Hand-over after the visit to the archive equipment maker

The customer makes shelving and sells through dealers. They want a mobile robot, a wheeled base with a jointed arm, that fetches, shelves and counts file boxes overnight. They expect to sell 100 a year.

**Boxes.** 310 mm deep, 220 mm high, up to 50 mm thick, 2.5 kg at most. They stand on flat shelves, spines level with the shelf's front, at least 5 mm apart. One round carries ten full boxes.

**Shelving.** Boards lie from 150 to 2,200 mm above the floor, on both sides of aisles 1,200 mm wide. The robot must stand safely at any reach without touching the shelving.

**Route.** Doors are 900 mm wide, with 2,300 mm of headroom. There are ramps of 1:12 and sills of 10 mm. Travel speed is 1.5 m/s. The base, with boxes aboard, should stay within 650 × 1,000 mm. The floors limit the empty robot to 250 kg.

**Power.** It works two hours on a charge and charges itself at a 48 V dock.

**People.** The archive is normally unstaffed, but staff do walk in. The robot must see them coming, and stop if touched on any side. The customer's assessor will work to ISO 3691-4. After an emergency stop nothing may sink or drop, yet somebody trapped by the arm must be able to free themselves.

**Dealers.** They fit their own tools, so the arm must end in a flange to ISO 9409-1-50-4-M6. They repair on site with hand tools, and must be able to change the battery without dismantling the robot.

The rooms are dry and dusty, at normal indoor temperature.

The designer's answer:

## What shelves and aisle ask of the arm

1. **Wrist positions.** The tool hangs from the wrist, so that only thin blades enter the shelf. The wrist then lies 94 + 280 = 374 mm above a box's middle. The lowest and highest boards put it 634 and 2,684 mm above the floor. I park with the shelf's front 790 mm from the robot's axis. The wrist axis is then 613 mm out.

2. **A lift under a medium arm.** The links are 610 and 500 mm, 1,110 in all. The shoulder stands at 1,424 mm and rises 520. The low board needs √(790² + 613²) = 1,000 mm, the high one √(740² + 613²) = 961 mm. With the shoulder fixed at 1,424 mm the high board needs 1,401 mm. Links 1.26 times as long would raise the estimated shoulder load from 209 to about 260 N m, above the joint's 255.

3. **Three joint sizes.** Loads are estimates with a full box in the worst pose, still to be measured.
   - Shoulder: 209 N m against 2.2 × 160 × 0.725 = 255.
   - Elbow: 87 against 140.
   - First wrist joint: 24.5 against 28, the thinnest margin.

   Planetary gears lose on backlash: 5 arcminutes at 1.44 m is 2.1 mm at the box, while a 4 mm blade must find a 5 mm gap. Strain wave gears avoid that, and their hollow centres pass the wiring. The shoulder's brake holds 2.5 × 160 = 400 N m.

## Taking a box from a flat shelf

4. **Two blades, not a fork.** A fork can't get under a box on a flat board. Each blade is 3 mm stainless steel with a 1 mm rubber pad. The pads' centres lie 24 mm from the box's middle. One pinion between two racks moves both jaws, from 10 to 80 mm apart. A 2 N m motor on a 10 mm pitch radius gives 100 N per pad. At a friction of 0.6 they hold 120 N against the box's 25. At the finger's edge a blade sees 100 × 136 × 1.5 / 180 = 113 MPa.

5. **Bins within reach.** The tower's front and rear each carry a bin with five slots. Dividers 6 mm thick at 60 mm pitch leave 54 mm for a 50 mm box. Their notches leave room for the blades.

## Driving over sills, then standing firm

6. **Sprung drive wheels between four castors.** Rigid wheels could lose contact at a sill. Each spring gives 3.5 × 81 = 284 N. The lever, 306 / 190, makes that 457 N at the tyre; with the drive's own weight it is about 510. With ten boxes the robot may weigh up to 240 kg, so the ramp asks 240 × 9.81 × 0.083 = 195 N. The motors give 2 × 17 / 0.08 = 425 N.

7. **Suspension locks.** At 190 kg, with the castors swivelled inward, the weight resists tipping with at least 190 × 9.81 × 0.194 = 362 N m. Full side reach asks about 250. Free springs would cut the resistance to 362 − 510 × 0.428 + 510 × 0.040 = 164. So spring-applied calipers hold both swing arms whenever the robot stands. Outriggers would do it too, but need floor space in the aisle.

8. **Yaw.** The tyres hold about 140 N m, an estimate to be tested. The arm's base joint is ramped at 90, and its brake slips at 0.7 × 160 = 112.

## Keeping the raised arm up

9. **Ball screw and two rails.** The servo gives 2π × 1.27 × 2 × 0.88 / 0.010 = 1,400 N, against about 520 of weight. A belt alone could drop the arm, so a second brake sits on the screw: 2π × 4 / 0.010 = 2,500 N. Guide blocks 230 mm apart turn 250 N m into 1,090 N per pair.

10. **Mast through the tower.** A 150 mm square extrusion carries the arm. The arm's plate is flush with it, so it has no edge to close on the lid as the lift comes down.

## Power, people and wiring

11. **Battery low between the webs.** The 48 V, 40 Ah pack plugs itself in as it slides home. Two copper bars meet the dock; a relay and a diode keep them dead away from it.

12. **Stopping.** Two scanners in opposite corners, four safety edges and three stop buttons feed one safety controller. Brakes hold wheels, lift, arm and gripper without power. A selector and a hold-to-release button on each side of the tower, 1,180 mm above the floor, free the wheels or one joint at a time. If the main battery is flat, a reserve battery feeds them. Only holding the button switches its cells on, so until then every brake stays set. Its 8 × 3.2 × 1.5 = 38 W h last 38 / 100 × 60 = 23 minutes at an estimated 100 W.

13. **Leads.** Power, bus and camera leads rise in a drag chain and through the mast. Power and bus then pass through every joint. The leads of the tool's camera and sensors run in an outside conduit that slides in its clamps, so the wrist draws slack from a loop at the elbow.

## Making 100 a year

- Chassis, panels and bins: laser-cut and bent sheet. Tenons locate the chassis plates for welding.
- Column and mast: 6063 extrusions. The rail seats are milled in one holding.
- Joint housings and elbow: A356 sand castings, because their branched or bent shapes and hollow insides would waste much solid stock.
- Carriers, hubs and shafts: turned, with related seats cut together.
- Joint caps: moulded ABS in aluminium tools, 600 a year in three sizes.
- Cabinet top and bin cheeks: vacuum-formed ABS, with draft.
- Conduit clamps and belt guard: printed PA12.
- Bought: motors, reducers, bearings, brakes, rails, ball screw, wheels, batteries, scanners and controls.

## Assembly and service

1. Weld and coat the chassis; add battery socket, castors and sprung drives.
2. Fit dock contacts, ledge, scanners and lights.
3. Build the lift on its deck, then bolt the deck down.
4. Add tower panels, controls, cabinet and bins.
5. Build each joint on the bench. Join them outward from the foot and thread the leads.
6. Fit the gripper, then the joint caps.
7. Slide in the battery; fit the base covers.

Dealers reach the battery by removing one door, and the drive wheels by removing a side cover. Each carries its own length of safety edge.

## Check against the brief

The model that follows lacks the changes called for below. All of them hold up its release.

- **Boxes:** size met; the 5 mm gap is missed, as it leaves no clearance. Blade and pad are 4 mm thick; toed in by 0.4° so that the pads grip first, they take up 4 + 141 × 0.007 = 5.0 mm once home. The blades must be thinner; as they then bend more, thickness, toe-in and grip are to be worked out together. Entry without rubbing is to be tested, as are counting by camera and tag reader, and pivoting of a box in fast moves.
- **Ten boxes:** room met, 2 × 5. Reach into the end slots is to be tested.
- **Shelf heights:** reach met by link geometry, 1,000 of 1,110 mm at worst. The lowest board is missed: as its box is drawn out, the wrist's housing ends 613 − 310 − 77 = 226 mm from the axis, inside the cabinet's 265. Longer fingers must carry the wrist over the cabinet, and the robot must park so that the wrist then passes beside the tower, whose side, 225 mm from the axis, would leave it 1 mm. The fingers' length is to be worked out against the first wrist joint's margin and the reach to the highest board. Clearance of the conduit, and of the wrist from cabinet and tower as a low box is drawn out, is to be tested.
- **Standing firm:** met by calculation, 362 against 250 N m; to be tested with a full box.
- **Aisle:** the parked base clears the shelving behind it by 1,200 − 790 − 287 = 123 mm, or by 1,200 − 790 − 325 = 85 mm if it grows to the full 650; turning the arm with a box is to be tested.
- **Base size:** met as drawn. It is 574 mm wide over the cabinet's brows, 836 long over the edges and about 865 with boxes. Scanners 80 mm across, centred on the corners, make it 540 + 80 = 620 wide; whether edges past them fit into the last 15 mm a side is to be worked out. Weak spot: loaded boxes stand about 15 mm past the safety edges.
- **Doors:** headroom met with the lift down; the elbow housing reaches 2,055 mm and the conduit a little more. The arm must be folded lengthways to pass 900 mm; that pose is to be tested.
- **Mass:** estimated at 190 to 215 kg. Both are under 250; to be weighed.
- **Speed:** met, 3 rev/s × 0.503 m = 1.5 m/s.
- **Ramp:** met by calculation. **Sill:** not shown. The two leading castors, 75 mm in diameter, carry about (240 × 9.81 − 1,020) / 2 = 667 N. From rest against a square edge they ask 667 × 0.93 = 620 N, a friction of 620 / 1,020 = 0.61 at the tyres, too much to count on in dust. Larger castors or a run-up are to be worked out, then tested.
- **Two hours:** met at an estimated 600 W, 1,920 / 600 = 3.2 h. **48 V dock:** contacts provided; docking to be tested.
- **ISO 3691-4:** to be assessed. **Seeing people:** missed low down, and otherwise to be tested. The scanners look out about 280 mm above the floor, so anything lower is left to the edges. They must move down, to see somebody lying on the floor, and out onto the base's corners, since further in the covers and their posts would hide the way ahead. The edges must then reach out past them.
- **Touch:** sensed on all four sides, but only from 47 to 84 mm above the floor; missed on cabinet, boxes and arm. Cabinet and bins need edges that stand out past the boxes, and the arm a touch-sensitive skin; the edges add to the base size, the skin to the joints' loads, and both are to be worked out.
- **Emergency stop:** holding met by calculation. The brakes of shoulder, elbow and wrist give 400, 180 and 50 N m against 209, 87 and 24.5, and the lift's gives 2,500 N against 520. The gripper's hold on a box is to be tested.
- **Freeing a person:** provided on the right after an emergency stop, to be tested; missed on the left. It needs 24 V, which a flat battery can't give, so a small reserve battery stands by; how long the controllers take to start on it is to be tested too. A shoulder or elbow freed under load can sink onto that person; the model shows nothing that slows it, so a damped or pulsed release is to be worked out. Controls on one face of the tower would be out of reach from the other side, so the left and the right face both have them. But the stop button that must be pressed first is on the right face only. On the left the nearest is at the base's corner, 293 mm above the floor, too low for somebody pinned upright. The left face needs its own, with a body shorter than the 225 − 200 = 25 mm between face and column.
- **Tool flange:** met as drawn, with four M6 threads on a 50 mm circle, a 31.5 mm pilot and a 6 mm pin hole.
- **Service:** battery access met; repair with hand tools to be tried by a dealer. Each conduit clamp is a saddle, held by two screws in the tube's wall, since a closed ring couldn't be replaced without parting a bonded link.
- **Dust:** the joints are sealed. The fans draw unfiltered air up from the base, as only the tower's vents have mats. They need filters, with which cooling of the cabinet is to be tested.
- **Making and buying:** not costed.

design.py (build123d, millimetres) builds the pieces and their assembly, and ends with product, the parts list, where each made piece names the folder of its shop programs. Part 1 of 6:

FILE: design.py
"""Archive robot: a wheeled base, a cabinet, a tower with lift and two file bins, a six-axis arm and a blade gripper."""

import math
from collections import defaultdict
from contextlib import contextmanager
from dataclasses import dataclass, replace
from functools import cache

from build123d import *


# ---------------------------------------------------------------- sizes

PITCH = {2: 0.4, 2.5: 0.45, 3: 0.5, 4: 0.7, 5: 0.8, 6: 1, 8: 1.25}
CLEAR = {2: 2.4, 2.5: 2.9, 3: 3.4, 4: 4.5, 5: 5.5, 6: 6.6, 8: 9}
CAP_HEAD = {2: 3.8, 2.5: 4.5, 3: 5.5, 4: 7, 5: 8.5, 6: 10, 8: 13}  # ISO 4762
BUTTON_HEAD = {3: 5.7, 4: 7.6, 5: 9.5, 8: 14}  # ISO 7380
CLINCH = {3: (4.2, 6.3, 1.5), 4: (5.4, 7.9, 2), 5: (6.4, 8.7, 2), 6: (8.7, 11, 4)}  # clinch nuts: hole, body, height
SUNK_HEAD = 2.24  # ISO 10642, in diameters
SINK = 0.4  # countersunk heads lie this far under the face
SLIP, PRESS, BOND, TUBE_BOND = 0.04, 0.04, 0.1, 0.3  # on the diameter: pilots and the motors' bonded seats, press fits, bonded laps, laps on drawn tube
BEARING_FIT, DOWEL_FIT, CLOSE_FIT = 0.011, 0.02, 0.02  # k5; holes for m6 pins are reamed so much under; the motor's pilot in its reducer
SMALL_BEARING_FIT = 0.007  # k5 on a journal of 10
EDGE_BREAK, BRUSH_OPENING = 0.3, 30  # on the panels' outlines, and on openings that measure more than this all round
KEYWAY = {4: 2.5, 5: 3, 6: 3.5}  # DIN 6885: depth in the shaft

# Base
BASE_W, BASE_L, BASE_R, COVER_T = 540, 810, 60, 2
FLOOR_Z, FLOOR_T = 50, 5
FLOOR_TOP = FLOOR_Z + FLOOR_T
LEDGE_Z, LEDGE_T = 256, 2
LEDGE_TOP = LEDGE_Z + LEDGE_T
DECK_Z, DECK_T = 332, 10
DECK_TOP = DECK_Z + DECK_T
WEB_X, WEB_T, WEB_END, WEB_FLANGE = 100, 4, 334, 44
BULKHEAD_Y, GUSSET_Y = -112, 222
TENON_L, TENON_PLAY, WEB_TENONS, GUSSET_TENONS, BULKHEAD_TENONS = 30, 0.25, (-290, -130, 130, 290), (45, 180), (45, 235)  # the plates key into each other before welding
DECK_BOLTS, DECK_BOLT_HOLE = [(x, y) for x in (-84, 84) for y in (-262, -156, 156, 262)], 10  # they float by 2 each way, under wide washers
COVER_FLOAT = 1.5  # each way, in the slots of ledge and covers
POST_W, POST_T, POST_REACH, POST_PAIR = 50, 4, 30, 13
POST_X, POST_Y = 180, 255  # the seams of the base covers
COVER_SCREW_Z = (110, 215)
LEDGE_SCREW_IN = 22  # from the cover's outer face
EDGE_Z, EDGE_TOP, EDGE_OUT = 47, 84, 13
EDGE_LEAD_X, EDGE_LEAD_Y, EDGE_LEAD_Z, LEAD_PORT = 125, 175, 70, 9  # where the edges' leads enter, at the ends and at the sides
NECK_X, NECK_Y, NECK_CORNER, NECK_T, NECK_PORT = 215, 350, 85, 1.5, 20
LIGHT_L, LIGHT_GAP, LIGHT_H, LIGHT_T, LIGHT_Z = {"Side": 142, "End": 108}, 8, 26, 10, 304  # three on each side, two on each end
LIGHT_SCREW, STRIP_END, STRIP_H = 7, 16, 10  # screws and strip end so far from a bar's ends
SCANNER_AT, SCANNER_SCREW = (214.5, -349.5), 22
CORNER_BUTTON_Z = 293
PANEL_HOLE = 22.3  # IEC 60947-5-1 22 mm buttons
DOCK_Y, DOCK_W, DOCK_T = -394, 300, 4
WINDOW_W, WINDOW_Z, WINDOW_SCREW, WINDOW_MIDDLE = 268, 203, 122, 228
CAMERA_SCREW, CAMERA_EAR = 54, 5
DOCK_OPENING = (320, 212, 166)  # width below, width above, top
CONTACT_L, CONTACT_H, CONTACT_T, CONTACT_Z, CONTACT_SCREW = 120, 16, 4, (108, 136), 45
INSULATOR_L, INSULATOR_H, INSULATOR_T, INSULATOR_Z, INSULATOR_SCREW = 170, 60, 10, 122, 75
SIDE_BUTTONS, SIDE_BUTTON_Z = (116, 153), 230
SOCKET_Y, ISOLATOR_Y, SOCKET_Z = 117, 195, 140
PULL_AT, PULL_D, PULL_DEPTH = (66, 207), 22, 14  # the battery door's finger pull
SPEAKER_AT, SPEAKER_SCREW = (-206, -341), 18

# Running gear
WHEEL_D, RIM_D, WHEEL_W, TRACK, AXLE_D = 160, 134, 40, 468, 20
AXLE_Z = WHEEL_D / 2
SWING_X, SWING_T, SWING = 196, 8, 4.5  # inner face, thickness, degrees each way: 15 mm at the wheel, for ramps of 1:12 and sills of 10
PIVOT_Y, PIVOT_Z, PIVOT_D = -190, 40, 12  # both arms pivot low on one axis: a tyre's pull changes its load by a fifth of that pull, alike on both sides
BOSS_D, BOSS_L, BUSH_D, BUSH_FLANGE = 24, 50, 14, 1.5
CLEVIS_T, CLEVIS_GAP, CLEVIS_DEPTH, PIVOT_END, PIN_PLAY = 5, 54, 27, 18, 0.5
PIVOT_X = SWING_X + SWING_T / 2
GEARBOX_PILOT, GEARBOX_PCD, MOTOR_LEAN, MOTOR_X, MOTOR_L = 46, 64, 45, 148, 215
HUB_X, HUB_END = 208, 244
SPRING_AT, TAB_Z, TAB_W, SEAT_H = (150, 116), 128, 60, 5
SPRING_D, SPRING_WIRE, SPRING_COILS, SPRING_FITTED, SPRING_FREE = 46, 4, 10, 84, 165  # 3.5 N/mm: 510 N on each drive wheel, 375 at full droop; 1,100 N on the castors
SPRING_POST_D, STEM_D, SLEEVE_D, STEM_SLOT = 22, 14, 20, (16, 34)
SWING_COS, SWING_TAN = math.cos(math.radians(SWING)), math.tan(math.radians(SWING))
DROOP_Z = round(PIVOT_Z + (TAB_Z - PIVOT_Z) / SWING_COS - (SPRING_AT[1] + math.sqrt(SPRING_POST_D**2 - STEM_SLOT[0] ** 2) / 2 - PIVOT_Y) * SWING_TAN, 1)
BUMP_Z = round(PIVOT_Z + (TAB_Z + SWING_T - PIVOT_Z) / SWING_COS + (SPRING_AT[1] + SLEEVE_D / 2 - PIVOT_Y) * SWING_TAN, 1)
LOCK_Y, LOCK_Z, LOCK_FOOT, LOCK_SCREWS, LOCK_BLADE_T, LOCK_BLADE_SCREWS = 182, 140, 6, (-66, 26), 3, [(94, 102), (134, 102)]
LOCK_X = SWING_X + SWING_T + LOCK_BLADE_T / 2
LOCK_AIR = 0.4  # between each pad and the blade while the magnet holds the caliper open
CASTORS = [(x, y) for x in (212, -212) for y in (-315, 315)]  # as far out as they can swivel
CASTOR_H, CASTOR_D, CASTOR_TRAIL, CASTOR_PLATE, CASTOR_SCREW, CASTOR_ROOM, BRACKET_T = 102, 75, 18, 68, 26, 56, 6
BATTERY_W, BATTERY_L, BATTERY_H, BATTERY_SCREW = 196, 420, 186, 45
POLES, POLE_Z, PLUG_DEPTH, PLUG_SCREW, PLUG_EAR = (-45, -15, 15, 45), 150, 28, 84, 6  # the pack plugs itself in as it slides home
DATA_PLUG_D = 8  # between the poles: the CAN contacts of the pack's management board

# Cabinet
CAB_W, CAB_L, CAB_R, CAB_T, CAB_Z, CAB_WALL_TOP = 530, 790, 40, 1.5, 328, 670
CAB_SEAM, CAB_SCREW_Z, CAB_POST_W = 135, (385, 630), 56
TOP_Z, TOP_H, TOP_OVER, TOP_RIM, TOP_SUNK, TOP_WALL = 660, 30, 4.5, 36, 12, 2.5
TRAY_Z = TOP_Z + TOP_H - TOP_SUNK
TOP_SCREW_Y, CAB_FOOT_Y, CAB_FOOT_PAIR = 345, 372, 20
BROW_L, BROW_H, BROW_OUT, BROW_Y, BROW_Z, BROW_WALL = 540, 98, 22, 83, 560, 2
BROW_LEANS, BROW_R, BROW_WRAP, BROW_CORNER_WALL = (20, 55, 25), 8, 65, 2.5  # of its lower face, upper face and ends; it runs on so many degrees round the corner
FORM_SKIRT = 8  # formed shells are drawn this much deeper and trimmed
DECK_PORTS = [(150, -265), (-150, -265), (150, 265), (-150, 265), (0, -226)]
PORT_D = 48
FANS, FAN_SIZE, FAN_SCREW = [(158, -64), (158, 64)], 80, 35.75
POWER_BOARD, POWER_BOARD_AT, BOARD_T = (160, 90), (0, -336), 1.6
POWER_BOARD_HOLES = [(x, y) for x in (-74, 0, 74) for y in (-39, 39)]
TERMINALS = {"pack plus": (-12, -34), "pack minus": (12, -34), "arm": (-54, 32), "right drive": (54, 32), "left drive": (-18, 32), "lift drive": (18, 32), "resistor": (56, -32)}
FUSES = {name: (x + 6, 13) if y > 0 else (x + 4, y + 15) for name, (x, y) in TERMINALS.items() if "pack" not in name}
POWER_BOARD_SCREWS = [(POWER_BOARD_AT[0] + x, POWER_BOARD_AT[1] + y) for x, y in POWER_BOARD_HOLES]
# Fuses and contactors face the cabinet's rear door, on an upright panel: (x, z) of each
SWITCH_PANEL_W, SWITCH_PANEL_T, SWITCH_PANEL_Y, SWITCH_PANEL_TOP, SWITCH_PANEL_WING = 220, 3, -282, 656, 36
SWITCH_PANEL_FEET = [(x, SWITCH_PANEL_Y + 16) for x in (-45, 45)]
SWITCH_PORT_D, SWITCH_PORT_X, SWITCH_PORT_Z = 26, (-54, -18, 18, 54), (400, 632)
SWITCHGEAR = {"Contactor": [(-78, 475), (-26, 475)], "Charge relay": [(26, 475)],
              "Fuse block": [(-80, 570)], "Precharge resistor": [(-40, 570)], "Charge diode": [(0, 570), (80, 570)], "Charge fuse block": [(40, 570)]}
LUG_T, LUG_SCREW, RELAY_STUDS, BLOCK_STUDS = 5, 34, (14, 68), (16, 32)  # studs: from the middle, and their height
# Boxed controls on the deck: width, length, height, and where each copy stands
CONTROLS = {
    "Arm controller": ((140, 200, 150), [(0, 262)]),
    "Servo drive": ((38, 106, 110), [(233, -70), (-233, -70), (-233, 70)]),
    "Braking resistor": ((38, 106, 24), [(233, 70)]),
    "Computer": ((58, 160, 130), [(220, 250), (-220, 250)]),
    "Converter": ((58, 160, 95), [(220, -250)]),
    "Safety controller": ((58, 160, 100), [(-220, -250)]),
    "Router": ((52, 50, 90), [(-150, -190)]),
    "Inertial sensor": ((40, 40, 22), [(150, -190)]),
    "Reserve battery": ((62, 64, 90), [(150, 190)]),
}
EAR = 12

# Tower and bins
TOWER_W, TOWER_L, TOWER_R, TOWER_CAP_T, TOWER_PANEL_T, TOWER_LID_T = 450, 230, 15, 1.5, 2, 3
TOWER_FACE = TOWER_L / 2 - TOWER_CAP_T
PANEL_W, CAP_LEG_X, CAP_SCREW_X, CAP_SCREW_Z = 414, 185, 197, (730, 1135, 1225)
TRAY_LEDGE_L, TRAY_LEDGE_LEG, LEDGE_GAP = 340, 25, 0.3
PANEL_FEET, PANEL_FOOT_Y, PANEL_HEAD_SCREWS = (-90, 0, 90), 130, (-140, 140)
LID_SCREWS = [(x, y) for x in (-105, 190) for y in (-90, 90)]
TOWER_BUTTON_Z, EYE_AT, EYE_D = 1040, (100, 1226), 18
RELEASE, RELEASE_Z, RELEASE_DEPTH = {"Release button": -30, "Brake selector": 30}, 1180, 19  # on both sides of the tower, in reach of the arm
VENTS, VENT_Z, VENT_H, MAT_T = ((-16, 32), (22, 16)), 802, 100, 5
BIN_Z, BIN_H, BIN_LOW, BIN_HIGH, BIN_INSIDE, BIN_T, BIN_FLOOR, BIN_LIP = 850, 260, 272, 202, 310, 2, 12, 14
FILE_BOX = (310, 220, 50)  # deep, high, and thick at most
BIN_SCREWS = [(x, z) for x in (-124, 124) for z in (50, 210)]
SLOTS, SLOT_PITCH, DIVIDER_T, DIVIDER_TABS, TAB_H = 5, 60, 6, (70, 180), 30  # a slot centres a full box within 2
DIVIDERS = [SLOT_PITCH * (k - SLOTS / 2) for k in range(SLOTS + 1)]
BLADE_WAY = (130, 74, 180)  # the dividers' notch for the blades: back, bottom, top
SILL_Y, SILL_W, SILL_H = 250, 12, 8
CHEEK_OUT, CHEEK_STANDOFF, CHEEK_WALL, CHEEK_BORDER, STANDOFF_D = 43, 25, 2, 62, 7.1
CHEEK_GAP = 0.2  # it rests on its standoffs, not on its rim
CHEEK_PANEL = CHEEK_STANDOFF - BIN_T - CHEEK_GAP + CHEEK_WALL
CHEEK_SCREWS = [(40, 45), (165, 45), (40, 165), (125, 165)]

# Lift
STROKE, OVERRUN, LEAD = 520, 2, 10
COLUMN_BACK, COLUMN_FACE, COLUMN_Y, CHANNEL_Y = -200, -119, 95, 40
RAIL_W, RAIL_SHOULDER, RAIL_FLOAT = 20, 3, 0.5  # the master rail lies against its shoulder, the other is aligned to it
COLUMN_PORTS = [(x, y) for x in (-190, -137) for y in (-85, 85)] + [(-190, -50), (-190, 50)]
HEAD_Z, HEAD_T = 1246, 12
TOWER_TOP = HEAD_Z + HEAD_T
RAIL_Y, RAIL_Z, RAIL_L, RAIL_PITCH, BLOCK_Z, BLOCK_H = 66, 360, 880, 60, (420, 650), 30  # 20 mm profile rail
RAIL_SCREWS = [20 + RAIL_PITCH * k for k in range(15)]
BLOCK_SCREWS = [(y, z) for y in (-16, 16) for z in (-18, 18)]
CARRIAGE_X, CARRIAGE_T, CARRIAGE_W, CARRIAGE_Z = COLUMN_FACE + BLOCK_H, 14, 206, 374
COUNTERBORE = {5: (10, 5.5), 6: (11, 6.5), 8: (16, 5)}  # diameter and depth; the screws float in them while rails and screw are aligned
BUFFER_D, BUFFER_H, BUFFER_Y = 30, 30, 91
CARRIAGE_TOP = HEAD_Z - BUFFER_H - STROKE
SCREW_X, SCREW_D, JOURNAL_D, DRIVE_END_D, SUPPORT_PILOT, SUPPORT_PCD = -150, 20, 15, 12, 40, 50
FLOATING_BEARING = (JOURNAL_D, 32, 9)  # 6002
SCREW_BRAKE_D, SCREW_BRAKE_H, SCREW_BRAKE_PCD, BRAKE_SEAT_D, BRAKE_KEY_Z = 74, 34, 64, 17, HEAD_Z - 20  # on the screw itself, so that it holds without the belt
LIFT_KEY_L = 16
NUT_Z, NUT_D, NUT_BRACKET_H = 400, 36, 40
NUT_SCREWS = [(23.5 * math.cos(math.radians(a)), 23.5 * math.sin(math.radians(a))) for a in (45, 90, 135, 225, 270, 315)]  # DIN 69051-5 form B, pattern 1
NUT_BRACKET_SCREWS = [(y, NUT_Z + z) for y in (-18, 18) for z in (10, 30)]
MAST_W, MAST_R, MAST_Z, MAST_PORT = 150, 12, 384, 62
MAST_BOLTS = [(y, z) for y in (-30, 30) for z in (470, 570, 670)]
PLATE_Z, PLATE_T = 1265, 15  # flush with the mast, so that nothing closes on the lid
SERVO_Y, SERVO_PCD, SERVO_PILOT, SERVO_SHAFT, SERVO_SHAFT_L, SERVO_L = 149, 70, 50, 14, 30, 156  # 60 mm servo face
SERVO_PLATE_T, SERVO_SLIDE, SERVO_PLATE_BOLTS = 6, 4, [(-198, 135), (-170, 203), (-130, 203)]  # the plate slides each way to tension the belt
GUARD_Z, GUARD_TOP, GUARD_T, GUARD_D, GUARD_SCREWS = 282, 323, 2, (80, 56), [(-150, -48), (-190, 101)]
BELT_Z, BELT_W, BELT_T, BIG_PULLEY, SMALL_PULLEY = 297, 15, 2.4, 61.2, 29.4  # HTD 5M, 40 and 20 teeth
SCREW_KEY_Z, SERVO_KEY_Z = BELT_Z + 3, BELT_Z + BELT_W
CHAIN_POST_X, CHAIN_Z, CHAIN_D, CHAIN_SCREW, CHAIN_OUT = 195, (440, 700), 14, 12, 19  # heights of the moving and the fixed end
VANE_Z, VANE_H, VANE_T, VANE_TIP, VANE_SCREW = 535, 70, 2, -153, 10  # halfway up the carriage, so that the switches lie far from the buffers
SWITCH_X, SWITCH_T, SWITCH_SCREWS, SLOW_ZONE = -166, 6, (-6, 6), 60
SWITCH_Z = (VANE_Z - VANE_H / 2 - 1, VANE_Z - VANE_H / 2 + SLOW_ZONE, VANE_Z + VANE_H / 2 + STROKE - 3)  # lower limit, slow zone, upper limit

# Arm
UPPER_ARM, FOREARM, ELBOW_OFFSET, FLANGE_REACH = 610, 500, 62, 94
HEADING, UPPER_LEAN, FOREARM_DROP = 23, 22, 26
FOOT_H, FOOT_D, FOOT_BORE, FOOT_FLANGE, FOOT_PCD, FOOT_DOWEL, GLAND_ANGLE, GLAND_Z = 55, 146, 84, 12, 102, 6, 120, 25
UPPER_TUBE, UPPER_WALL, FORE_TUBE, FORE_WALL, LAP = 100, 4, 76, 3, 25
SHOULDER_FLARE, FLARE, COLLAR = 34, 22, 8  # visible lengths of the three tube ends
LAP_PIN, LAP_PIN_L, LAP_PIN_ANGLES = 4, 8, (90, 270)  # two cross pins clock and secure each bonded lap
ELBOW_END = 125
CLAMP_W, CLAMP_T, CLAMP_SEAT, CONDUIT_D, UPPER_CLAMP_X, FORE_CLAMP_X = 16, 4, 3, 20, 322, 405
CLAMP_ANGLES = (-45, 45)  # of its screws, from the eye
EYE_PLAY, EYE_FLARE = 1.5, 3
SEAM_SLANT, BAND_T, BAND_STRETCH, CAP_WALL, DRAFT, GASKET_T, SQUEEZE = 9, 1.5, 1.5, 2.5, 0.75, 1.5, 0.5


@dataclass(frozen=True)
class Module:
    """One size of joint. z runs along its axis from the output to the cap, x out of the side port; the origin is where they cross."""

    name: str
    barrel: float  # outside of the housing
    wall: float
    front: float  # to the seam at the output
    side: float  # to the seam at the port
    seam: float  # of the cap
    top: float
    crown: float  # radius of the cap's edge
    blend: float
    port: float
    spigot: float
    socket: float  # depth
    window: tuple  # width, height, middle
    radial: tuple  # thread, length, count
    key: float  # clocking pin
    cap_screw: tuple  # thread, length, radius
    seal: tuple  # outside, width
    size: int  # of the strain wave gear
    reducer: float
    race: float
    spline: float
    flex: float
    bolt: float
    bolts: tuple  # in the outer and the inner circle
    outer_pcd: float
    inner_pcd: float
    outer_bolt: float  # lengths
    inner_bolt: float
    hub_floor: float  # levels along z
    hub_back: float
    spline_back: float
    race_back: float
    carrier_front: float
    ring_face: float
    ring_back: float
    pocket_floor: float
    stack: tuple
    carrier_back: float
    shield_rim: float
    shield_back: float
    brake_back: float
    encoder_h: float
    board_z: float
    ring_bore: float  # diameters
    carrier: float
    stator: float
    rotor: float
    end_turn: float
    bearing: tuple  # name, bore, outside, width
    bearing_cap: tuple  # outside, circle and length of its screws
    shaft_bore: float
    tube: tuple  # outside, wall
    tube_bearing: tuple  # name, bore, outside, width
    brake: float
    encoder: float
    board: float
    small_screw: float
    wire: tuple  # power core, bus, motor core, signal
    lane: float  # radius at which leads pass the motor
    plugs: tuple  # radii on the board: power at the port and the tube, bus at the port and the tube, motor, signals
    plug_h: float
    ratio: int
    motor: tuple  # W, N m
    holding: float  # the brake's N m; times the ratio, it stays under the reducer's peak
    duty: tuple  # rated and peak N m, degrees a second

    @property
    def kin(self):
        """The size whose rotor bearings, end shield, encoders and board it shares."""
        return SMALL if self is SMALL else LARGE

    @property
    def bearing_plate(self):
        """Level of the plate that carries the wire tube's bearing, between the two encoders."""
        return self.brake_back + self.encoder_h

    @property
    def face(self):
        """The housing's front face, a running gap behind the seam."""
        return 1 - self.front

    @property
    def play(self):
        """Of the pilots that enter a milled casting."""
        return 2 * SLIP if self.barrel > 100 else SLIP

    @property
    def land(self):
        return self.port - 2 * BAND_T

    @property
    def post_pcd(self):
        return (self.carrier + self.stator) / 2

    @property
    def brake_pcd(self):
        return self.brake - 2 * self.small_screw - 1

    @property
    def encoder_pcd(self):
        return self.encoder - 6

    @property
    def encoder_sink(self):
        """The small encoder's screws lie in counterbores, clear of the parts under the board."""
        return 1 if self is SMALL else 0

    @property
    def nose(self):
        """Level of the motor carrier's front face."""
        return self.race_back + 1.7

    @property
    def front_bearing(self):
        """Level of the locating bearing's front face."""
        return self.nose + BEARING_SINK

    @property
    def rear_bearing(self):
        """Level of the rear bearing's front face, and of the end shield's pilot."""
        return self.carrier_back - self.bearing[3] / 2 + 0.5


# Rated torque is the motor's times the ratio at 0.7 to 0.73; sizes 17, 25 and 32 bear 51, 140 and 281 N m as a mean, and 70, 217 and 484 as a peak
LARGE = Module("Large", barrel=130, wall=5.5, front=78, side=92, seam=68, top=100, crown=20, blend=9, port=118, spigot=100, socket=14, window=(40, 44, 14),
               radial=(5, 16, 8), key=4, cap_screw=(3, 12, 59), seal=(114, 6), size=25, reducer=110, race=90, spline=86, flex=63.2, bolt=4, bolts=(12, 16), outer_pcd=102, inner_pcd=77,
               outer_bolt=35, inner_bolt=30, hub_floor=-77, hub_back=-68, spline_back=-54, race_back=-38, carrier_front=-34, ring_face=-27, ring_back=-15, pocket_floor=-24,
               stack=(-14, 6), carrier_back=16, shield_rim=20, shield_back=24, brake_back=40, encoder_h=7, board_z=65, ring_bore=93, carrier=92.6, stator=80, rotor=53, end_turn=6,
               bearing=("6805", 25, 37, 7), bearing_cap=(56, 47, 10), shaft_bore=18.5, tube=(17, 1.5), tube_bearing=("6803", 17, 26, 5), brake=68, encoder=50, board=96, small_screw=3,
               wire=(3.4, 3, 2.7, 2), lane=54, plugs=(24, 29, 33.5, 28, 33.5, 40), plug_h=11, ratio=120, motor=(500, 1.6), holding=1.5, duty=(140, 217, 150))
SHOULDER = replace(LARGE, name="Shoulder", barrel=149, wall=5, front=89, side=96, seam=78, top=108, crown=24, blend=3, port=142, spigot=125, window=(44, 48, 14),
                   radial=(5, 16, 12), cap_screw=(3, 12, 68.5), seal=(144, 7), size=32, reducer=142, race=116, spline=110, flex=82.6, bolt=5, outer_pcd=132, inner_pcd=100,
                   outer_bolt=40, inner_bolt=35, hub_floor=-88, hub_back=-77, spline_back=-60, race_back=-39.5, carrier_front=-35,
                   stack=(-14, 14), carrier_back=24, shield_rim=28, shield_back=32, brake_back=48, board_z=73, ring_bore=120, ratio=160, motor=(750, 2.2), holding=2.5, duty=(255, 400, 120))
SMALL = Module("Small", barrel=88, wall=4.5, front=48.5, side=54, seam=54, top=77, crown=11, blend=2, port=82, spigot=70, socket=9, window=(24, 24, 9),
               radial=(3, 10, 6), key=3, cap_screw=(2.5, 10, 38), seal=(82, 4), size=17, reducer=80, race=64, spline=60, flex=44, bolt=3, bolts=(12, 12), outer_pcd=74, inner_pcd=54,
               outer_bolt=30, inner_bolt=20, hub_floor=-48, hub_back=-42, spline_back=-33, race_back=-19, carrier_front=-15.5, ring_face=-11, ring_back=-4, pocket_floor=-8.5,
               stack=(-4, 9), carrier_back=16, shield_rim=18, shield_back=22, brake_back=33, encoder_h=5, board_z=53, ring_bore=66, carrier=58.6, stator=50, rotor=30, end_turn=3.5,
               bearing=("6803", 17, 26, 5), bearing_cap=(40, 33, 8), shaft_bore=12, tube=(10, 1), tube_bearing=("6800", 10, 19, 5), brake=46, encoder=34, board=62, small_screw=2.5,
               wire=(2.1, 2.2, 1.6, 1.4), lane=35, plugs=(23, 14, 19.5, 22.5, 20.5, 24.5), plug_h=9, ratio=100, motor=(125, 0.4), holding=0.5, duty=(28, 56, 180))
MODULES = (SHOULDER, LARGE, SMALL)
BEARING_PLATE_T, TUBE_SEAL_W, TUBE_STOP = 6, 4, 1
BEARING_CAP_T, BEARING_SINK, BEARING_NIP, WAVE_T = 3, 1, 0.1, 2  # the cap bears on the outer ring, and stands off the carrier by the nip; the wave spring's working height
TERMINAL_MOUTH = (4, 1.75, 3)  # of the small board's screw terminals: ahead of the middle, to each side, over the board
SLEWING_BRAKE = 0.7  # N m: J1 holds no weight, so its brake has lighter springs, and slips at 112 N m before the tyres do at 140
WRIST_PLUG = (-29, 9)  # the fused outlet of the large board
POST_ANGLES, BOSS_ANGLES, BRAKE_ANGLES, ENCODER_ANGLES = (45, 135, 225, 315), (60, 180, 300), (0, 120, 240), (30, 210)
LEAD_ANGLES = {"motor": 90, "brake": 270, "motor encoder": 250, "joint encoder": 287}

# Gripper, from the flange face; the jaws open along x and the blades point to -y
ADAPTOR_T, TOOL_PCD, TOOL_PILOT, TOOL_PILOT_H, TOOL_PIN = 8, 50, 31.5, 4, 6  # ISO 9409-1-50-4-M6
TOOL_SOCKET_D, TOOL_SOCKET_Z, TOOL_SOCKET_EAR, TOOL_SOCKET_SCREWS, TOOL_PLUG_D, TOOL_PLUG_END, TOOL_PORT = 16, 18, 2, [(-13, 0), (13, 0)], 12, -24, 14
BODY_L, BODY_W, BODY_H, BODY_T, BODY_Y = 150, 80, 100, 4, 20
BODY_Z = -ADAPTOR_T - BODY_H
BODY_SCREWS = [(x, BODY_Y + y) for x in (-56, 56) for y in (-26, 26)]
END_COVER_T, END_COVER_GAP, END_COVER_SCREW_X, END_COVER_SCREW_Z = 1.5, 1.6, 64, (-28, -88)
GUIDE_Y, GUIDE_H, GUIDE_SCREWS, SLIDER_X = 31.5, 13, [25 * k - 62.5 for k in range(6)], (17, -18)  # MGN12C miniature guide; two blocks bear each blade's moment
SLIDER_L, SLIDER_HOLES = 34.7, [(x, y) for x in (-7.5, 7.5) for y in (-10, 10)]
SLIDER_SCREWS = [(middle + x, GUIDE_Y + y) for middle in SLIDER_X for x, y in SLIDER_HOLES]
MODULE, PINION_TEETH, PINION_BORE, PINION_FLAT, PINION_LIFT, RACK_W, RACK_SCREWS, RACK_TEETH = 1, 20, 6, 2.5, 0.5, 8, (7, 30), 18
OPENING, OPENING_MIN, OPENING_MAX = 60, 10, 80
JAW_T, JAW_LEG, JAW_LEG_W, JAW_EDGE, JAW_TAIL, JAW_RELIEF = 13, 9, 32, -3, -30, (8, 1.5)
FINGER_T, FINGER_SCREW_Y, FINGER_SCREW_Z, BLADE_T, PAD_T = 12, 9, (-147, -163), 3, 1
FINGER_FRONT, FINGER_BACK, BLADE_TIP, BLADE_BACK, BLADE_Z, BLADE_H = -70, 0, -235, -14, -320, 80
BLADE_MIDDLE = BLADE_Z + BLADE_H / 2
BLADE_L = BLADE_BACK - BLADE_TIP
BLADE_SCREWS = [(u, v) for u in (12, 44) for v in (-26, 26)]  # from the middle of its back edge
TIP_LAND, TIP_BEVEL = 0.8, 6  # thickness and degrees
PAD_L, PAD_H, PAD_BACK, PAD_RAMP, PAD_NOSE = 36, 72, 11, 8, 0.3  # it ends so far from the tip, in a ramp
TOE_IN = 0.4  # degrees: the pads meet a box first, and the blades' heels only once the blades have sprung
LEG_X = PAD_T + BLADE_T + FINGER_T + round((BODY_Y - BLADE_TIP - PAD_BACK - PAD_L) * math.tan(math.radians(TOE_IN)), 1)
BOX_CENTRE = (0, FINGER_FRONT - 5 - FILE_BOX[0] / 2, BLADE_MIDDLE)
CAMERA_REACH = 54
CAMERA_AT = (104, FINGER_FRONT + CAMERA_REACH)  # its ring light ends level with the fingers, 5 short of the boxes' spines
RANGER_AT, READER_SCREW, READER_Z = (10, -38), 38, -78
TOOL_GLAND = (0, BODY_Y + BODY_W / 2, -40)  # in the body's back, so that the conduit passes under the J5 housing

# ---------------------------------------------------------------- features

O, X, Y, Z = Vector(0, 0, 0), Vector(1, 0, 0), Vector(0, 1, 0), Vector(0, 0, 1)
STANDING = (Align.CENTER, Align.CENTER, Align.MIN)
CUT = Mode.SUBTRACT
PORT_AXIS = Plane(O, x_dir=Y, z_dir=X)


def sin(degrees):
    return math.sin(math.radians(degrees))


def cos(degrees):
    return math.cos(math.radians(degrees))


def tan(degrees):
    return math.tan(math.radians(degrees))


def polar(r, angle, z=0):
    return Vector(r * cos(angle), r * sin(angle), z)


def around(count, first=0):
    return [first + 360 * k / count for k in range(count)]


def circle_of(pcd, angles, z):
    return [polar(pcd / 2, a, z) for a in angles]


def at_level(spots, z):
    return [Vector(x, y, z) for x, y in spots]


def square_of(half_x, half_y, middle=(0, 0)):
    return [(middle[0] + x, middle[1] + y) for x in (-half_x, half_x) for y in (-half_y, half_y)]


def outline(*corners):
    """A face through corners (u, v) or (u, v, radius)."""
    edges, ends = [], []
    for k, corner in enumerate(corners):
        before, here, after = (Vector(*c[:2]) for c in (corners[k - 1], corner, corners[(k + 1) % len(corners)]))
        a, b = (before - here).normalized(), (after - here).normalized()
        radius, half = (corner[2] if len(corner) > 2 else 0), a.get_angle(b) / 2
        ends.append((here + a * (radius / tan(half)), here + b * (radius / tan(half))) if radius else (here, here))
        if radius:
            edges.append(Edge.make_three_point_arc(ends[-1][0], here + (a + b).normalized() * (radius / sin(half) - radius), ends[-1][1]))
    edges += [Edge.make_line(p[1], q[0]) for p, q in zip(ends, ends[1:] + ends[:1]) if (p[1] - q[0]).length > 1e-6]
    face = Face(Wire(edges))
    return face if face.normal_at().Z > 0 else -face


def bent(path, t, r):
    """The section of a sheet t thick whose right-hand face follows path, with inside radius r."""
    points = [Vector(*p) for p in path]
    ways = [(q - p).normalized() for p, q in zip(points, points[1:])]
    right, left = [], []
    for k, p in enumerate(points):
        a, b = ways[max(k - 1, 0)], ways[min(k, len(ways) - 1)]
        q, turn = p + (Z.cross(a) + Z.cross(b)) * (t / (1 + a.dot(b))), a.cross(b).Z
        radii = (0, 0) if abs(turn) < 1e-9 else (r + t, r) if turn > 0 else (r, r + t)
        right.append((p.X, p.Y, radii[0]))
        left.append((q.X, q.Y, radii[1]))
    return outline(*right, *left[::-1])


def prism(face, plane, start, end, mode=Mode.ADD):
    """Extrudes a face on plane, between two levels along its normal."""
    extrude(plane.offset(start) * face, end - start, dir=plane.z_dir, mode=mode)


def turned(*corners, mode=Mode.ADD, plane=Plane.XY):
    """Revolves corners (radius, z) about the plane's normal; a third number chamfers that corner, or rounds it if negative."""
    points = []
    for k, corner in enumerate(corners):
        size, here = (corner[2] if len(corner) > 2 else 0), Vector(*corner[:2])
        if size > 0:
            points += [tuple(here + (Vector(*c[:2]) - here).normalized() * size)[:2] for c in (corners[k - 1], corners[(k + 1) % len(corners)])]
        else:
            points.append((*corner[:2], -size))
    revolve(Plane(plane.origin, plane.x_dir, -plane.y_dir) * outline(*points), Axis(plane.origin, plane.z_dir), mode=mode)


def ring(inside, outside, z0, z1, mode=Mode.ADD):
    turned((inside / 2, z0), (outside / 2, z0), (outside / 2, z1), (inside / 2, z1), mode=mode)


def block(x, y, z, mode=Mode.ADD, r=0):
    """A block between two values of x, y and z, its upright edges rounded."""
    prism(outline((x[0], y[0], r), (x[1], y[0], r), (x[1], y[1], r), (x[0], y[1], r)), Plane.XY, *z, mode)


def rounded(u, v, w, h, r):
    return outline(*[(u + a * w / 2, v + b * h / 2, r) for a, b in ((-1, -1), (1, -1), (1, 1), (-1, 1))])


def pegs(spots, way, d, length, mode=Mode.ADD):
    with Locations(*[Plane(Vector(p), z_dir=way) for p in spots]):
        Cylinder(d / 2, length, align=STANDING, mode=mode)


def holes(spots, way, d, depth):
    pegs(spots, way, d, depth, CUT)


def slotted(spots, way, along, depth):
    """For M4 screws that float along a line."""
    for p in spots:
        prism(rounded(0, 0, CLEAR[4] + 2 * COVER_FLOAT, CLEAR[4], CLEAR[4] / 2), Plane(Vector(p), along, way), 0, depth, CUT)


def drilled(spots, way, d, depth):
    """Blind holes that end in the drill's point."""
    holes(spots, way, d, depth)
    with Locations(*[Plane(Vector(p) + way * depth, z_dir=way) for p in spots]):
        Cone(d / 2, 0, d / 2 / tan(59), align=STANDING, mode=CUT)


def tapped(spots, way, m, depth):
    """Blind threads, drilled three pitches deeper."""
    holes(spots, way, m, depth)
    drilled(spots, way, round(m - PITCH[m] + 0.001, 2), depth + 3 * PITCH[m])


def countersunk(spots, way, m, depth, above=0):
    """above: how far the countersink also cuts what stands over the face."""
    head = SUNK_HEAD * m + 2 * SINK + 2 * above
    holes(spots, way, CLEAR[m], depth)
    with Locations(*[Plane(Vector(p) - way * above, z_dir=way) for p in spots]):
        Cone(head / 2, m / 2, (head - m) / 2, align=STANDING, mode=CUT)


def counterbored(spots, way, m, depth):
    holes(spots, way, CLEAR[m], depth)
    holes(spots, way, *COUNTERBORE[m])


def hexagon(across, z0, z1, mode=Mode.ADD):
    prism(outline(*[tuple(polar(across / 2 / cos(30), a))[:2] for a in around(6, 30)]), Plane.XY, z0, z1, mode)


def deburred(blank, t):
    """A panel t thick, with the cut edges of both its faces broken."""
    with BuildPart() as panel:
        add(blank)
        skins = [face for face in panel.faces() if 2 * face.area > t * sum(edge.length for edge in face.edges())]
        rim = [edge for face in skins for wire in face.wires() if wire.length > BRUSH_OPENING for edge in wire.edges()]
        chamfer([edge for edge in rim if rim.count(edge) == 1], EDGE_BREAK)
    return panel.part


# ---------------------------------------------------------------- standard parts


@cache
def make_cap_screw(m, length):
    with BuildPart() as screw:
        turned((0, -length), (m / 2, -length, min(0.12 * m, 0.6)), (m / 2, 0), (CAP_HEAD[m] / 2, 0), (CAP_HEAD[m] / 2, m, 0.1 * m), (0, m))
        hexagon(0.8 * m, 0.45 * m, m, CUT)
    return screw.part


@cache
def make_button_screw(m, length):
    r, h = BUTTON_HEAD[m] / 2, 0.55 * m
    with BuildPart() as screw:
        turned((0, -length), (m / 2, -length, 0.12 * m), (m / 2, 0), (r, 0), (r, 0.15 * h), (0.9 * r, 0.4 * h), (0.42 * r, h), (0, h))
        hexagon(0.62 * m, 0.4 * h, h, CUT)
    return screw.part


@cache
def make_sunk_screw(m, length):
    r = SUNK_HEAD * m / 2
    with BuildPart() as screw:
        turned((0, -length), (m / 2, -length, 0.1 * m), (m / 2, m / 2 - r), (r, 0), (0, 0))
        hexagon(0.62 * m, -0.44 * m, 0, CUT)
    return screw.part


@cache
def make_dowel(d, length):
    with BuildPart() as pin:
        turned((0, 0), (d / 2, 0, d / 10), (d / 2, length, d / 10), (0, length))
    return pin.part


@cache
def make_ring(inside, outside, width):
    with BuildPart() as part:
        ring(inside, outside, 0, width)
    return part.part


def raceway(bore, outside, width, play):
    """The inner ring's outside with its groove, from front to back."""
    r, v = bore / 2 + 0.16 * (outside - bore) + play, 0.14 * width
    return [(r, width / 2 - 2 * v + play), (r - v, width / 2), (r, width / 2 + 2 * v - play)]


@cache
def make_bearing_inner(bore, outside, width):
    groove = raceway(bore, outside, width, 0)
    with BuildPart() as part:
        turned((bore / 2, 0, 0.3), (groove[0][0], 0), *groove, (groove[0][0], width), (bore / 2, width, 0.3))
    return part.part


@cache
def make_bearing_outer(bore, outside, width):
    """The outer ring with its balls and seals."""
    balls, r = raceway(bore, outside, width, 0.02), outside / 2 - 0.16 * (outside - bore)
    with BuildPart() as part:
        turned((r, 0), (r, 0.3), (balls[0][0], 0.3), *balls, (balls[0][0], width - 0.3), (r, width - 0.3), (r, width), (outside / 2, width, 0.3), (outside / 2, 0, 0.3))
    return part.part


@cache
def make_clinch_nut(m):
    shank, body, h = CLINCH[m]
    with BuildPart() as nut:
        turned((m / 2, -0.9), (shank / 2, -0.9), (shank / 2, 0), (body / 2, 0), (body / 2, h), (m / 2, h))
    return nut.part


@cache
def make_spacer(m, across, length, stud):
    """A hexagon spacer with a stud below and a thread above."""
    with BuildPart() as spacer:
        hexagon(across, 0, length)
        pegs([O], -Z, m, stud)
        holes([Z * length], -Z, m, 7)
    return spacer.part


@cache
def make_e_clip():
    with BuildPart() as clip:
        ring(9, 18.5, 0, 1.1)
        block((0, 10), (-3.8, 3.8), (0, 1.1), CUT)
    return clip.part


@cache
def make_gland():
    """An M20 x 1.5 fitting for the conduit."""
    with BuildPart() as gland:
        ring(14, 20, -8, 0)
        hexagon(27, 0, 6)
        turned((7, 6), (14, 6), (14, 28, 2), (7, 28))
        holes([O], Z, 14, 28)
        holes([Z * 12], Z, CONDUIT_D + 0.4, 16)
    return gland.part


@cache
def make_grommet(hole, wall, lip=3):
    with BuildPart() as grommet:
        r = hole / 2
        turned((r - 2, -2, 0.5), (r + 3, -2, 0.5), (r + 3, 0), (r, 0), (r, wall), (r + lip, wall), (r + lip, wall + 2, 0.5), (r - 2, wall + 2, 0.5))
    return grommet.part


@cache
def make_lead_bush(hole, wall=1):
    with BuildPart() as bush:
        r = hole / 2
        turned((r - wall, -5), (r, -5, 0.4 * wall), (r, 0), (r + 2, 0), (r + 2, 1.5, 0.5), (r - wall, 1.5, 0.5))
    return bush.part


@cache
def make_panel_nut(thread):
    with BuildPart() as nut:
        hexagon(thread + 6, 0, 4)
        holes([O], Z, thread, 4)
    return nut.part


@cache
def make_stop_button():
    """z = 0 is the panel's face."""
    with BuildPart() as button:
        turned((0, -44), (10, -44), (10, -14), (11, -14), (11, 0), (15, 0), (15, 7, 1), (9, 7), (9, 14), (20, 17), (20, 27, -6), (0, 29))
    return button.part


@cache
def make_push_button():
    with BuildPart() as button:
        turned((0, -36), (10, -36), (10, -14), (11, -14), (11, 0), (14, 0), (14, 3, 1), (9.5, 3), (9.5, 2), (9, 2), (9, 4.5, 0.5), (0, 4.5))
    return button.part


@cache
def make_short_switch(knob):
    """A button, or a selector with a knob, whose terminals leave sideways."""
    with BuildPart() as switch:
        turned((0, -RELEASE_DEPTH), (10, -RELEASE_DEPTH), (10, -14), (11, -14), (11, 0), (14, 0), (14, 5, 1), (9.5, 5), (9.5, 3), (0, 3))
        if knob:
            block((-3, 3), (-8.5, 8.5), (3, 16), r=2)
    return switch.part


@cache
def make_charging_socket():
    with BuildPart() as socket:
        turned((0, -32), (10, -32), (10, -14), (11, -14), (11, 0), (19, 0), (19, 3), (17, 3), (17, 9, 2), (0, 9))
        block((-3, 3), (-14, 14), (9, 11), r=2)
    return socket.part


@cache
def make_isolator():
    with BuildPart() as isolator:
        turned((0, -40), (10.5, -40), (10.5, -14), (11, -14), (11, 0), (20, 0), (20, 4, 1), (13, 4), (13, 7), (0, 7))
        block((-4, 4), (-17, 17), (6, 13), r=3)
    return isolator.part


@cache
def make_eye():
    """An M18 ultrasonic sensor."""
    with BuildPart() as eye:
        turned((0, -38), (EYE_D / 2, -38), (EYE_D / 2, 0), (14, 0), (14, 6, 2), (8, 6), (8, 5), (0, 5))
    return eye.part


# ---------------------------------------------------------------- chassis

SIDE = Plane.YZ  # sketches (y, z), extruded along x
END = Plane(O, x_dir=X, z_dir=-Y)  # sketches (x, z), extruded along -y
INSIDE_X, INSIDE_Y = BASE_W / 2 - COVER_T, BASE_L / 2 - COVER_T
BATTERY_END = BULKHEAD_Y + BATTERY_L + 1
# The cover posts: where each stands, and the way that it faces
POSTS = [(Vector(sx * INSIDE_X, sy * POST_Y, FLOOR_TOP), X * sx) for sx in (-1, 1) for sy in (-1, 1)] + [(Vector(sx * POST_X, sy * INSIDE_Y, FLOOR_TOP), Y * sy) for sx in (-1, 1) for sy in (-1, 1)]
TENON_DEPTH, DOCK_TENONS = FLOOR_T - 1, (-90, 90)


def mortise(u, v, t):
    """The slot for a tenon t thick, long in v."""
    return rounded(u, v, t + TENON_PLAY, TENON_L + TENON_PLAY, 0)


def both_ends(spots):
    """Spots and their twins half a turn away."""
    return [*spots, *[(-x, -y) for x, y in spots]]


def floor_blank():
    x, y, r = INSIDE_X - 1, INSIDE_Y - 1, BASE_R - COVER_T - 1
    slot, back = CLEVIS_GAP / 2 + CLEVIS_T + 0.15, PIVOT_Y - CLEVIS_DEPTH - 0.15
    well = [(x, -84, 3), (PIVOT_X + slot, -84, 3), (PIVOT_X + slot, back, 2 * CLEVIS_T), (PIVOT_X - slot, back, 2 * CLEVIS_T), (PIVOT_X - slot, -84, 10), (112, -84, 10), (112, 84, 10), (x, 84, 3)]
    half = [(x, -y, r), *well, (x, y, r)]
    with BuildPart() as floor:
        prism(outline(*half, *[(-a, b, c) for a, b, c in half[::-1]]), Plane.XY, 0, FLOOR_T)
        holes(at_level(CASTORS, 0), Z, 2 * CASTOR_ROOM, FLOOR_T)
        holes([(s * SPRING_AT[0], SPRING_AT[1], 0) for s in (-1, 1)], Z, 12.3, FLOOR_T)
        holes([(s * BATTERY_SCREW, BATTERY_END + 12, 0) for s in (-1, 1)], Z, 5, FLOOR_T)
        holes([(s * (LOCK_X + u), LOCK_Y, 0) for s in (-1, 1) for u in LOCK_SCREWS], Z, 6, FLOOR_T)
        for u, v in CASTORS:
            prism(rounded(math.copysign(x, u), v, 20, 56, 0), Plane.XY, 0, FLOOR_T, CUT)
        for u, v in both_ends([(WEB_X + WEB_T / 2, v) for v in WEB_TENONS]):
            prism(mortise(u, v, WEB_T), Plane.XY, 0, FLOOR_T, CUT)
        for u in DOCK_TENONS:
            prism(mortise(DOCK_T / 2, 0, DOCK_T), Plane((u, DOCK_Y, 0), Y, Z), 0, FLOOR_T, CUT)
        for p, way in POSTS:
            prism(mortise(-POST_T / 2, 0, POST_T), Plane((p.X, p.Y, 0), way, Z), 0, FLOOR_T, CUT)
        for y in (-30, 100, 230):
            prism(rounded(0, y, 120, 90, 20), Plane.XY, 0, FLOOR_T, CUT)
    return floor.part


@cache
def make_floor():
    return deburred(floor_blank(), FLOOR_T)


@cache
def make_web():
    """The right-hand wall of the battery tunnel; its flange carries the deck."""
    h = DECK_Z - FLOOR_TOP
    with BuildPart() as web:
        prism(bent([(WEB_X + WEB_T, 0), (WEB_X + WEB_T, h), (WEB_X - WEB_FLANGE, h)], WEB_T, WEB_T), END, -WEB_END, WEB_END)
        for y, w in ((-278, 64), (-165, 70), (-52, 76), (52, 76), (165, 70), (278, 64)):
            prism(rounded(y, 135, w, 190, 25), SIDE, WEB_X, WEB_X + WEB_T, CUT)
        holes(at_level([p for p in DECK_BOLTS if p[0] > 0], h), -Z, CLINCH[6][0], WEB_T)
        for y in WEB_TENONS:
            block((WEB_X, WEB_X + WEB_T), (y - TENON_L / 2, y + TENON_L / 2), (-TENON_DEPTH, 0))
        for y, levels in ((GUSSET_Y, GUSSET_TENONS), (BULKHEAD_Y - WEB_T / 2, BULKHEAD_TENONS)):
            for u, z in [(s * y, z) for s in (-1, 1) for z in levels]:
                prism(mortise(u, z, WEB_T), SIDE, WEB_X, WEB_X + WEB_T, CUT)
    return web.part


@cache
def make_bulkhead():
    h = DECK_Z - FLOOR_TOP - 12
    with BuildPart() as bulkhead:
        prism(rounded(0, h / 2, 2 * WEB_X, h, 2), END, 0, WEB_T)
        for z in BULKHEAD_TENONS:
            prism(rounded(0, z, 2 * (WEB_X + WEB_T), TENON_L, 0), END, 0, WEB_T)
        prism(rounded(0, POLE_Z, 140, 170, 25), END, 0, WEB_T, CUT)
        holes([(s * PLUG_SCREW, 0, POLE_Z) for s in (-1, 1)], -Y, 4, WEB_T)
    return bulkhead.part


@cache
def make_gusset():
    with BuildPart() as gusset:
        prism(outline((0, 0), (130, 0), (130, 14, 5), (14, 215, 5), (0, 215)), END, -WEB_T / 2, WEB_T / 2)
        for z in GUSSET_TENONS:
            prism(rounded(-WEB_T / 2, z, WEB_T, TENON_L, 0), END, -WEB_T / 2, WEB_T / 2)
    return gusset.part


@cache
def make_castor_bracket():
    t, h, y = BRACKET_T, CASTOR_H + BRACKET_T - FLOOR_TOP, CASTOR_ROOM + 9
    with BuildPart() as bracket:
        prism(bent([(y, 0), (y, h), (-y, h), (-y, 0)], t, t), SIDE, -38, 38)
        holes(at_level(square_of(CASTOR_SCREW, CASTOR_SCREW), h), -Z, 6, t)
    return bracket.part

@cache
def make_cover_post():
    """x = 0 is the face that the covers lie on."""
    h = LEDGE_Z - FLOOR_TOP
    with BuildPart() as post:
        prism(bent([(0, 0), (0, h), (-POST_REACH, h)], POST_T, POST_T), END, -POST_W / 2, POST_W / 2)
        block((-POST_T, 0), (-TENON_L / 2, TENON_L / 2), (-TENON_DEPTH, 0))
        holes([(0, s * POST_PAIR, z - FLOOR_TOP) for s in (-1, 1) for z in COVER_SCREW_Z], -X, 4, POST_T)
        holes([(COVER_T - LEDGE_SCREW_IN, 0, h)], -Z, 4, POST_T)
    return post.part


@cache
def make_dock_plate():
    """Takes the charger's push; it is the dark ground of the window and of the trapezoid."""
    with BuildPart() as plate:
        prism(rounded(0, (FLOOR_TOP + LEDGE_Z - 2) / 2, DOCK_W, LEDGE_Z - 2 - FLOOR_TOP, 2), END, -DOCK_T, 0)
        for x in DOCK_TENONS:
            prism(rounded(x, FLOOR_TOP - TENON_DEPTH / 2, TENON_L, TENON_DEPTH, 0), END, -DOCK_T, 0)
        prism(rounded(0, INSULATOR_Z, CONTACT_L + 8, INSULATOR_H - 12, 6), END, -DOCK_T, 0, CUT)
        prism(rounded(0, WINDOW_MIDDLE, 76, 18, 8), END, -DOCK_T, 0, CUT)
        holes([(s * INSULATOR_SCREW, 0, INSULATOR_Z) for s in (-1, 1)], Y, 4, DOCK_T)
        holes([(s * x, 0, WINDOW_MIDDLE) for s in (-1, 1) for x in (WINDOW_SCREW, CAMERA_SCREW)], Y, 3, DOCK_T)
        holes([(EDGE_LEAD_X, 0, EDGE_LEAD_Z)], Y, LEAD_PORT, DOCK_T)
    return plate.part


@cache
def make_clevis():
    """z = 0 is its back; it lies on its side in the floor's slot, with its ears reaching under the floor."""
    x = CLEVIS_GAP / 2 + CLEVIS_T
    with BuildPart() as clevis:
        prism(bent([(-x, CLEVIS_DEPTH + 30), (-x, 0), (x, 0), (x, CLEVIS_DEPTH + 30)], CLEVIS_T, CLEVIS_T), END, -26, 16)
        holes([(-x, 0, CLEVIS_DEPTH)], X, PIVOT_D, 2 * x)
    return clevis.part


def spring_post_blank():
    stop, top = DROOP_Z - FLOOR_TOP, BUMP_Z - FLOOR_TOP
    with BuildPart() as blank:
        turned((0, -4), (6, -4, 0.5), (6, 0), (SPRING_POST_D / 2, 0), (SPRING_POST_D / 2, stop, 0.3), (STEM_D / 2, stop), (STEM_D / 2, top, 0.5), (0, top))
    return blank.part


@cache
def make_spring_post():
    """Its shoulder stops the swing arm on the way down."""
    with BuildPart() as post:
        add(spring_post_blank())
        tapped([Z * (BUMP_Z - FLOOR_TOP)], -Z, 8, 22)
    return post.part


@cache
def make_spring_cap():
    """z = 0 lies on the post; the sleeve's end stops the swing arm on the way up."""
    seat, spigot, rim = TAB_Z + SWING_T + SPRING_FITTED - BUMP_Z, SPRING_D / 2 - SPRING_WIRE - 0.5, SPRING_D / 2 + 1
    with BuildPart() as cap:
        turned((4.5, 0), (SLEEVE_D / 2, 0, 0.3), (SLEEVE_D / 2, seat - SEAT_H), (spigot, seat - SEAT_H, 1), (spigot, seat), (rim, seat, 0.3), (rim, seat + 5, 0.5), (4.5, seat + 5))
    return cap.part


def make_spring_seat():
    """A ring on the swing arm, which keeps the spring's foot in its place."""
    return make_ring(SPRING_D + 2, SPRING_D + 12, SEAT_H)


def make_wheel_spring():
    return make_ring(SPRING_D - 2 * SPRING_WIRE, SPRING_D, SPRING_FITTED)


@cache
def swing_arm_blank():
    outer, (sx, sy), top = SWING_X + SWING_T, SPRING_AT, TAB_Z + SWING_T
    near, far = sy - TAB_W / 2, sy + TAB_W / 2
    with BuildPart() as arm:
        prism(outline((PIVOT_Y - PIVOT_END, PIVOT_Z - PIVOT_END - 1, 16), (30, AXLE_Z - 46, 24), (74, 82, 15), (far, 90, 6), (far, top - 18), (near, top - 18),
                      (near, top - 24, 3), (near - 10, top - 24, 3), (28, AXLE_Z + 44, 20), (-28, AXLE_Z + 44, 30), (PIVOT_Y - PIVOT_END, PIVOT_Z + PIVOT_END - 2, 16)), SIDE, SWING_X, outer)
        prism(bent([(outer, top - 20), (outer, top), (sx - TAB_W / 2, top)], SWING_T, 10), END, -far, -near)
        prism(rounded(sx, sy - 1, *STEM_SLOT, STEM_SLOT[0] / 2), Plane.XY, TAB_Z, top, CUT)
        holes([(SWING_X, y, z) for y, z in LOCK_BLADE_SCREWS], X, 6, SWING_T)
        holes([(SWING_X, PIVOT_Y, PIVOT_Z)], X, BOSS_D + 0.3, SWING_T)
        holes([(SWING_X, 0, AXLE_Z)], X, GEARBOX_PILOT + 0.4, SWING_T)
        holes([(SWING_X, p.X, AXLE_Z + p.Y) for p in circle_of(GEARBOX_PCD, around(4, 45), 0)], X, CLEAR[6], SWING_T)
    return arm.part


@cache
def make_swing_arm():
    return deburred(swing_arm_blank(), SWING_T)


def left_swing_arm_blank():
    with BuildPart() as arm:
        add(mirror(swing_arm_blank(), Plane.YZ, mode=Mode.PRIVATE))
    return arm.part


@cache
def make_left_swing_arm():
    return deburred(left_swing_arm_blank(), SWING_T)


@cache
def make_lock_blade():
    """It carries the swing arm on into the caliper, and covers the pads over the whole swing."""
    (y, z), _ = LOCK_BLADE_SCREWS
    with BuildPart() as blade:
        prism(outline((y - 10, z - 12, 4), (LOCK_Y + 20, LOCK_Z - 42, 4), (LOCK_Y + 6, LOCK_Z + 42, 4), (LOCK_Y - 22, LOCK_Z + 42, 4), (LOCK_Y - 36, z + 20, 20), (y - 10, z + 12, 4)), SIDE, -LOCK_BLADE_T / 2, LOCK_BLADE_T / 2)
        holes([(-LOCK_BLADE_T / 2, *p) for p in LOCK_BLADE_SCREWS], X, CLEAR[6], LOCK_BLADE_T)
    return blade.part


@cache
def make_suspension_lock():
    """A floating caliper on its foot, held open by its magnet as for travel; x = 0 is the middle of the blade, z = 0 lies on the floor plate."""
    pads = Plane(Z * (LOCK_Z - FLOOR_TOP), Y, X)
    with BuildPart() as lock:
        block((LOCK_SCREWS[0] - 8, LOCK_SCREWS[1] + 8), (-22, 22), (0, LOCK_FOOT), r=6)
        for s in (-1, 1):
            block((s * 4, s * 17), (-22, 22), (0, pads.origin.Z + 16), r=2)
            pegs([pads.origin + X * (s * (LOCK_BLADE_T / 2 + LOCK_AIR))], X * s, 20, 4)
        turned((0, -56), (26, -56, 2), (26, -10), (0, -10), plane=pads)
        holes([(x, 0, 0) for x in LOCK_SCREWS], Z, CLEAR[6], LOCK_FOOT)
    return lock.part
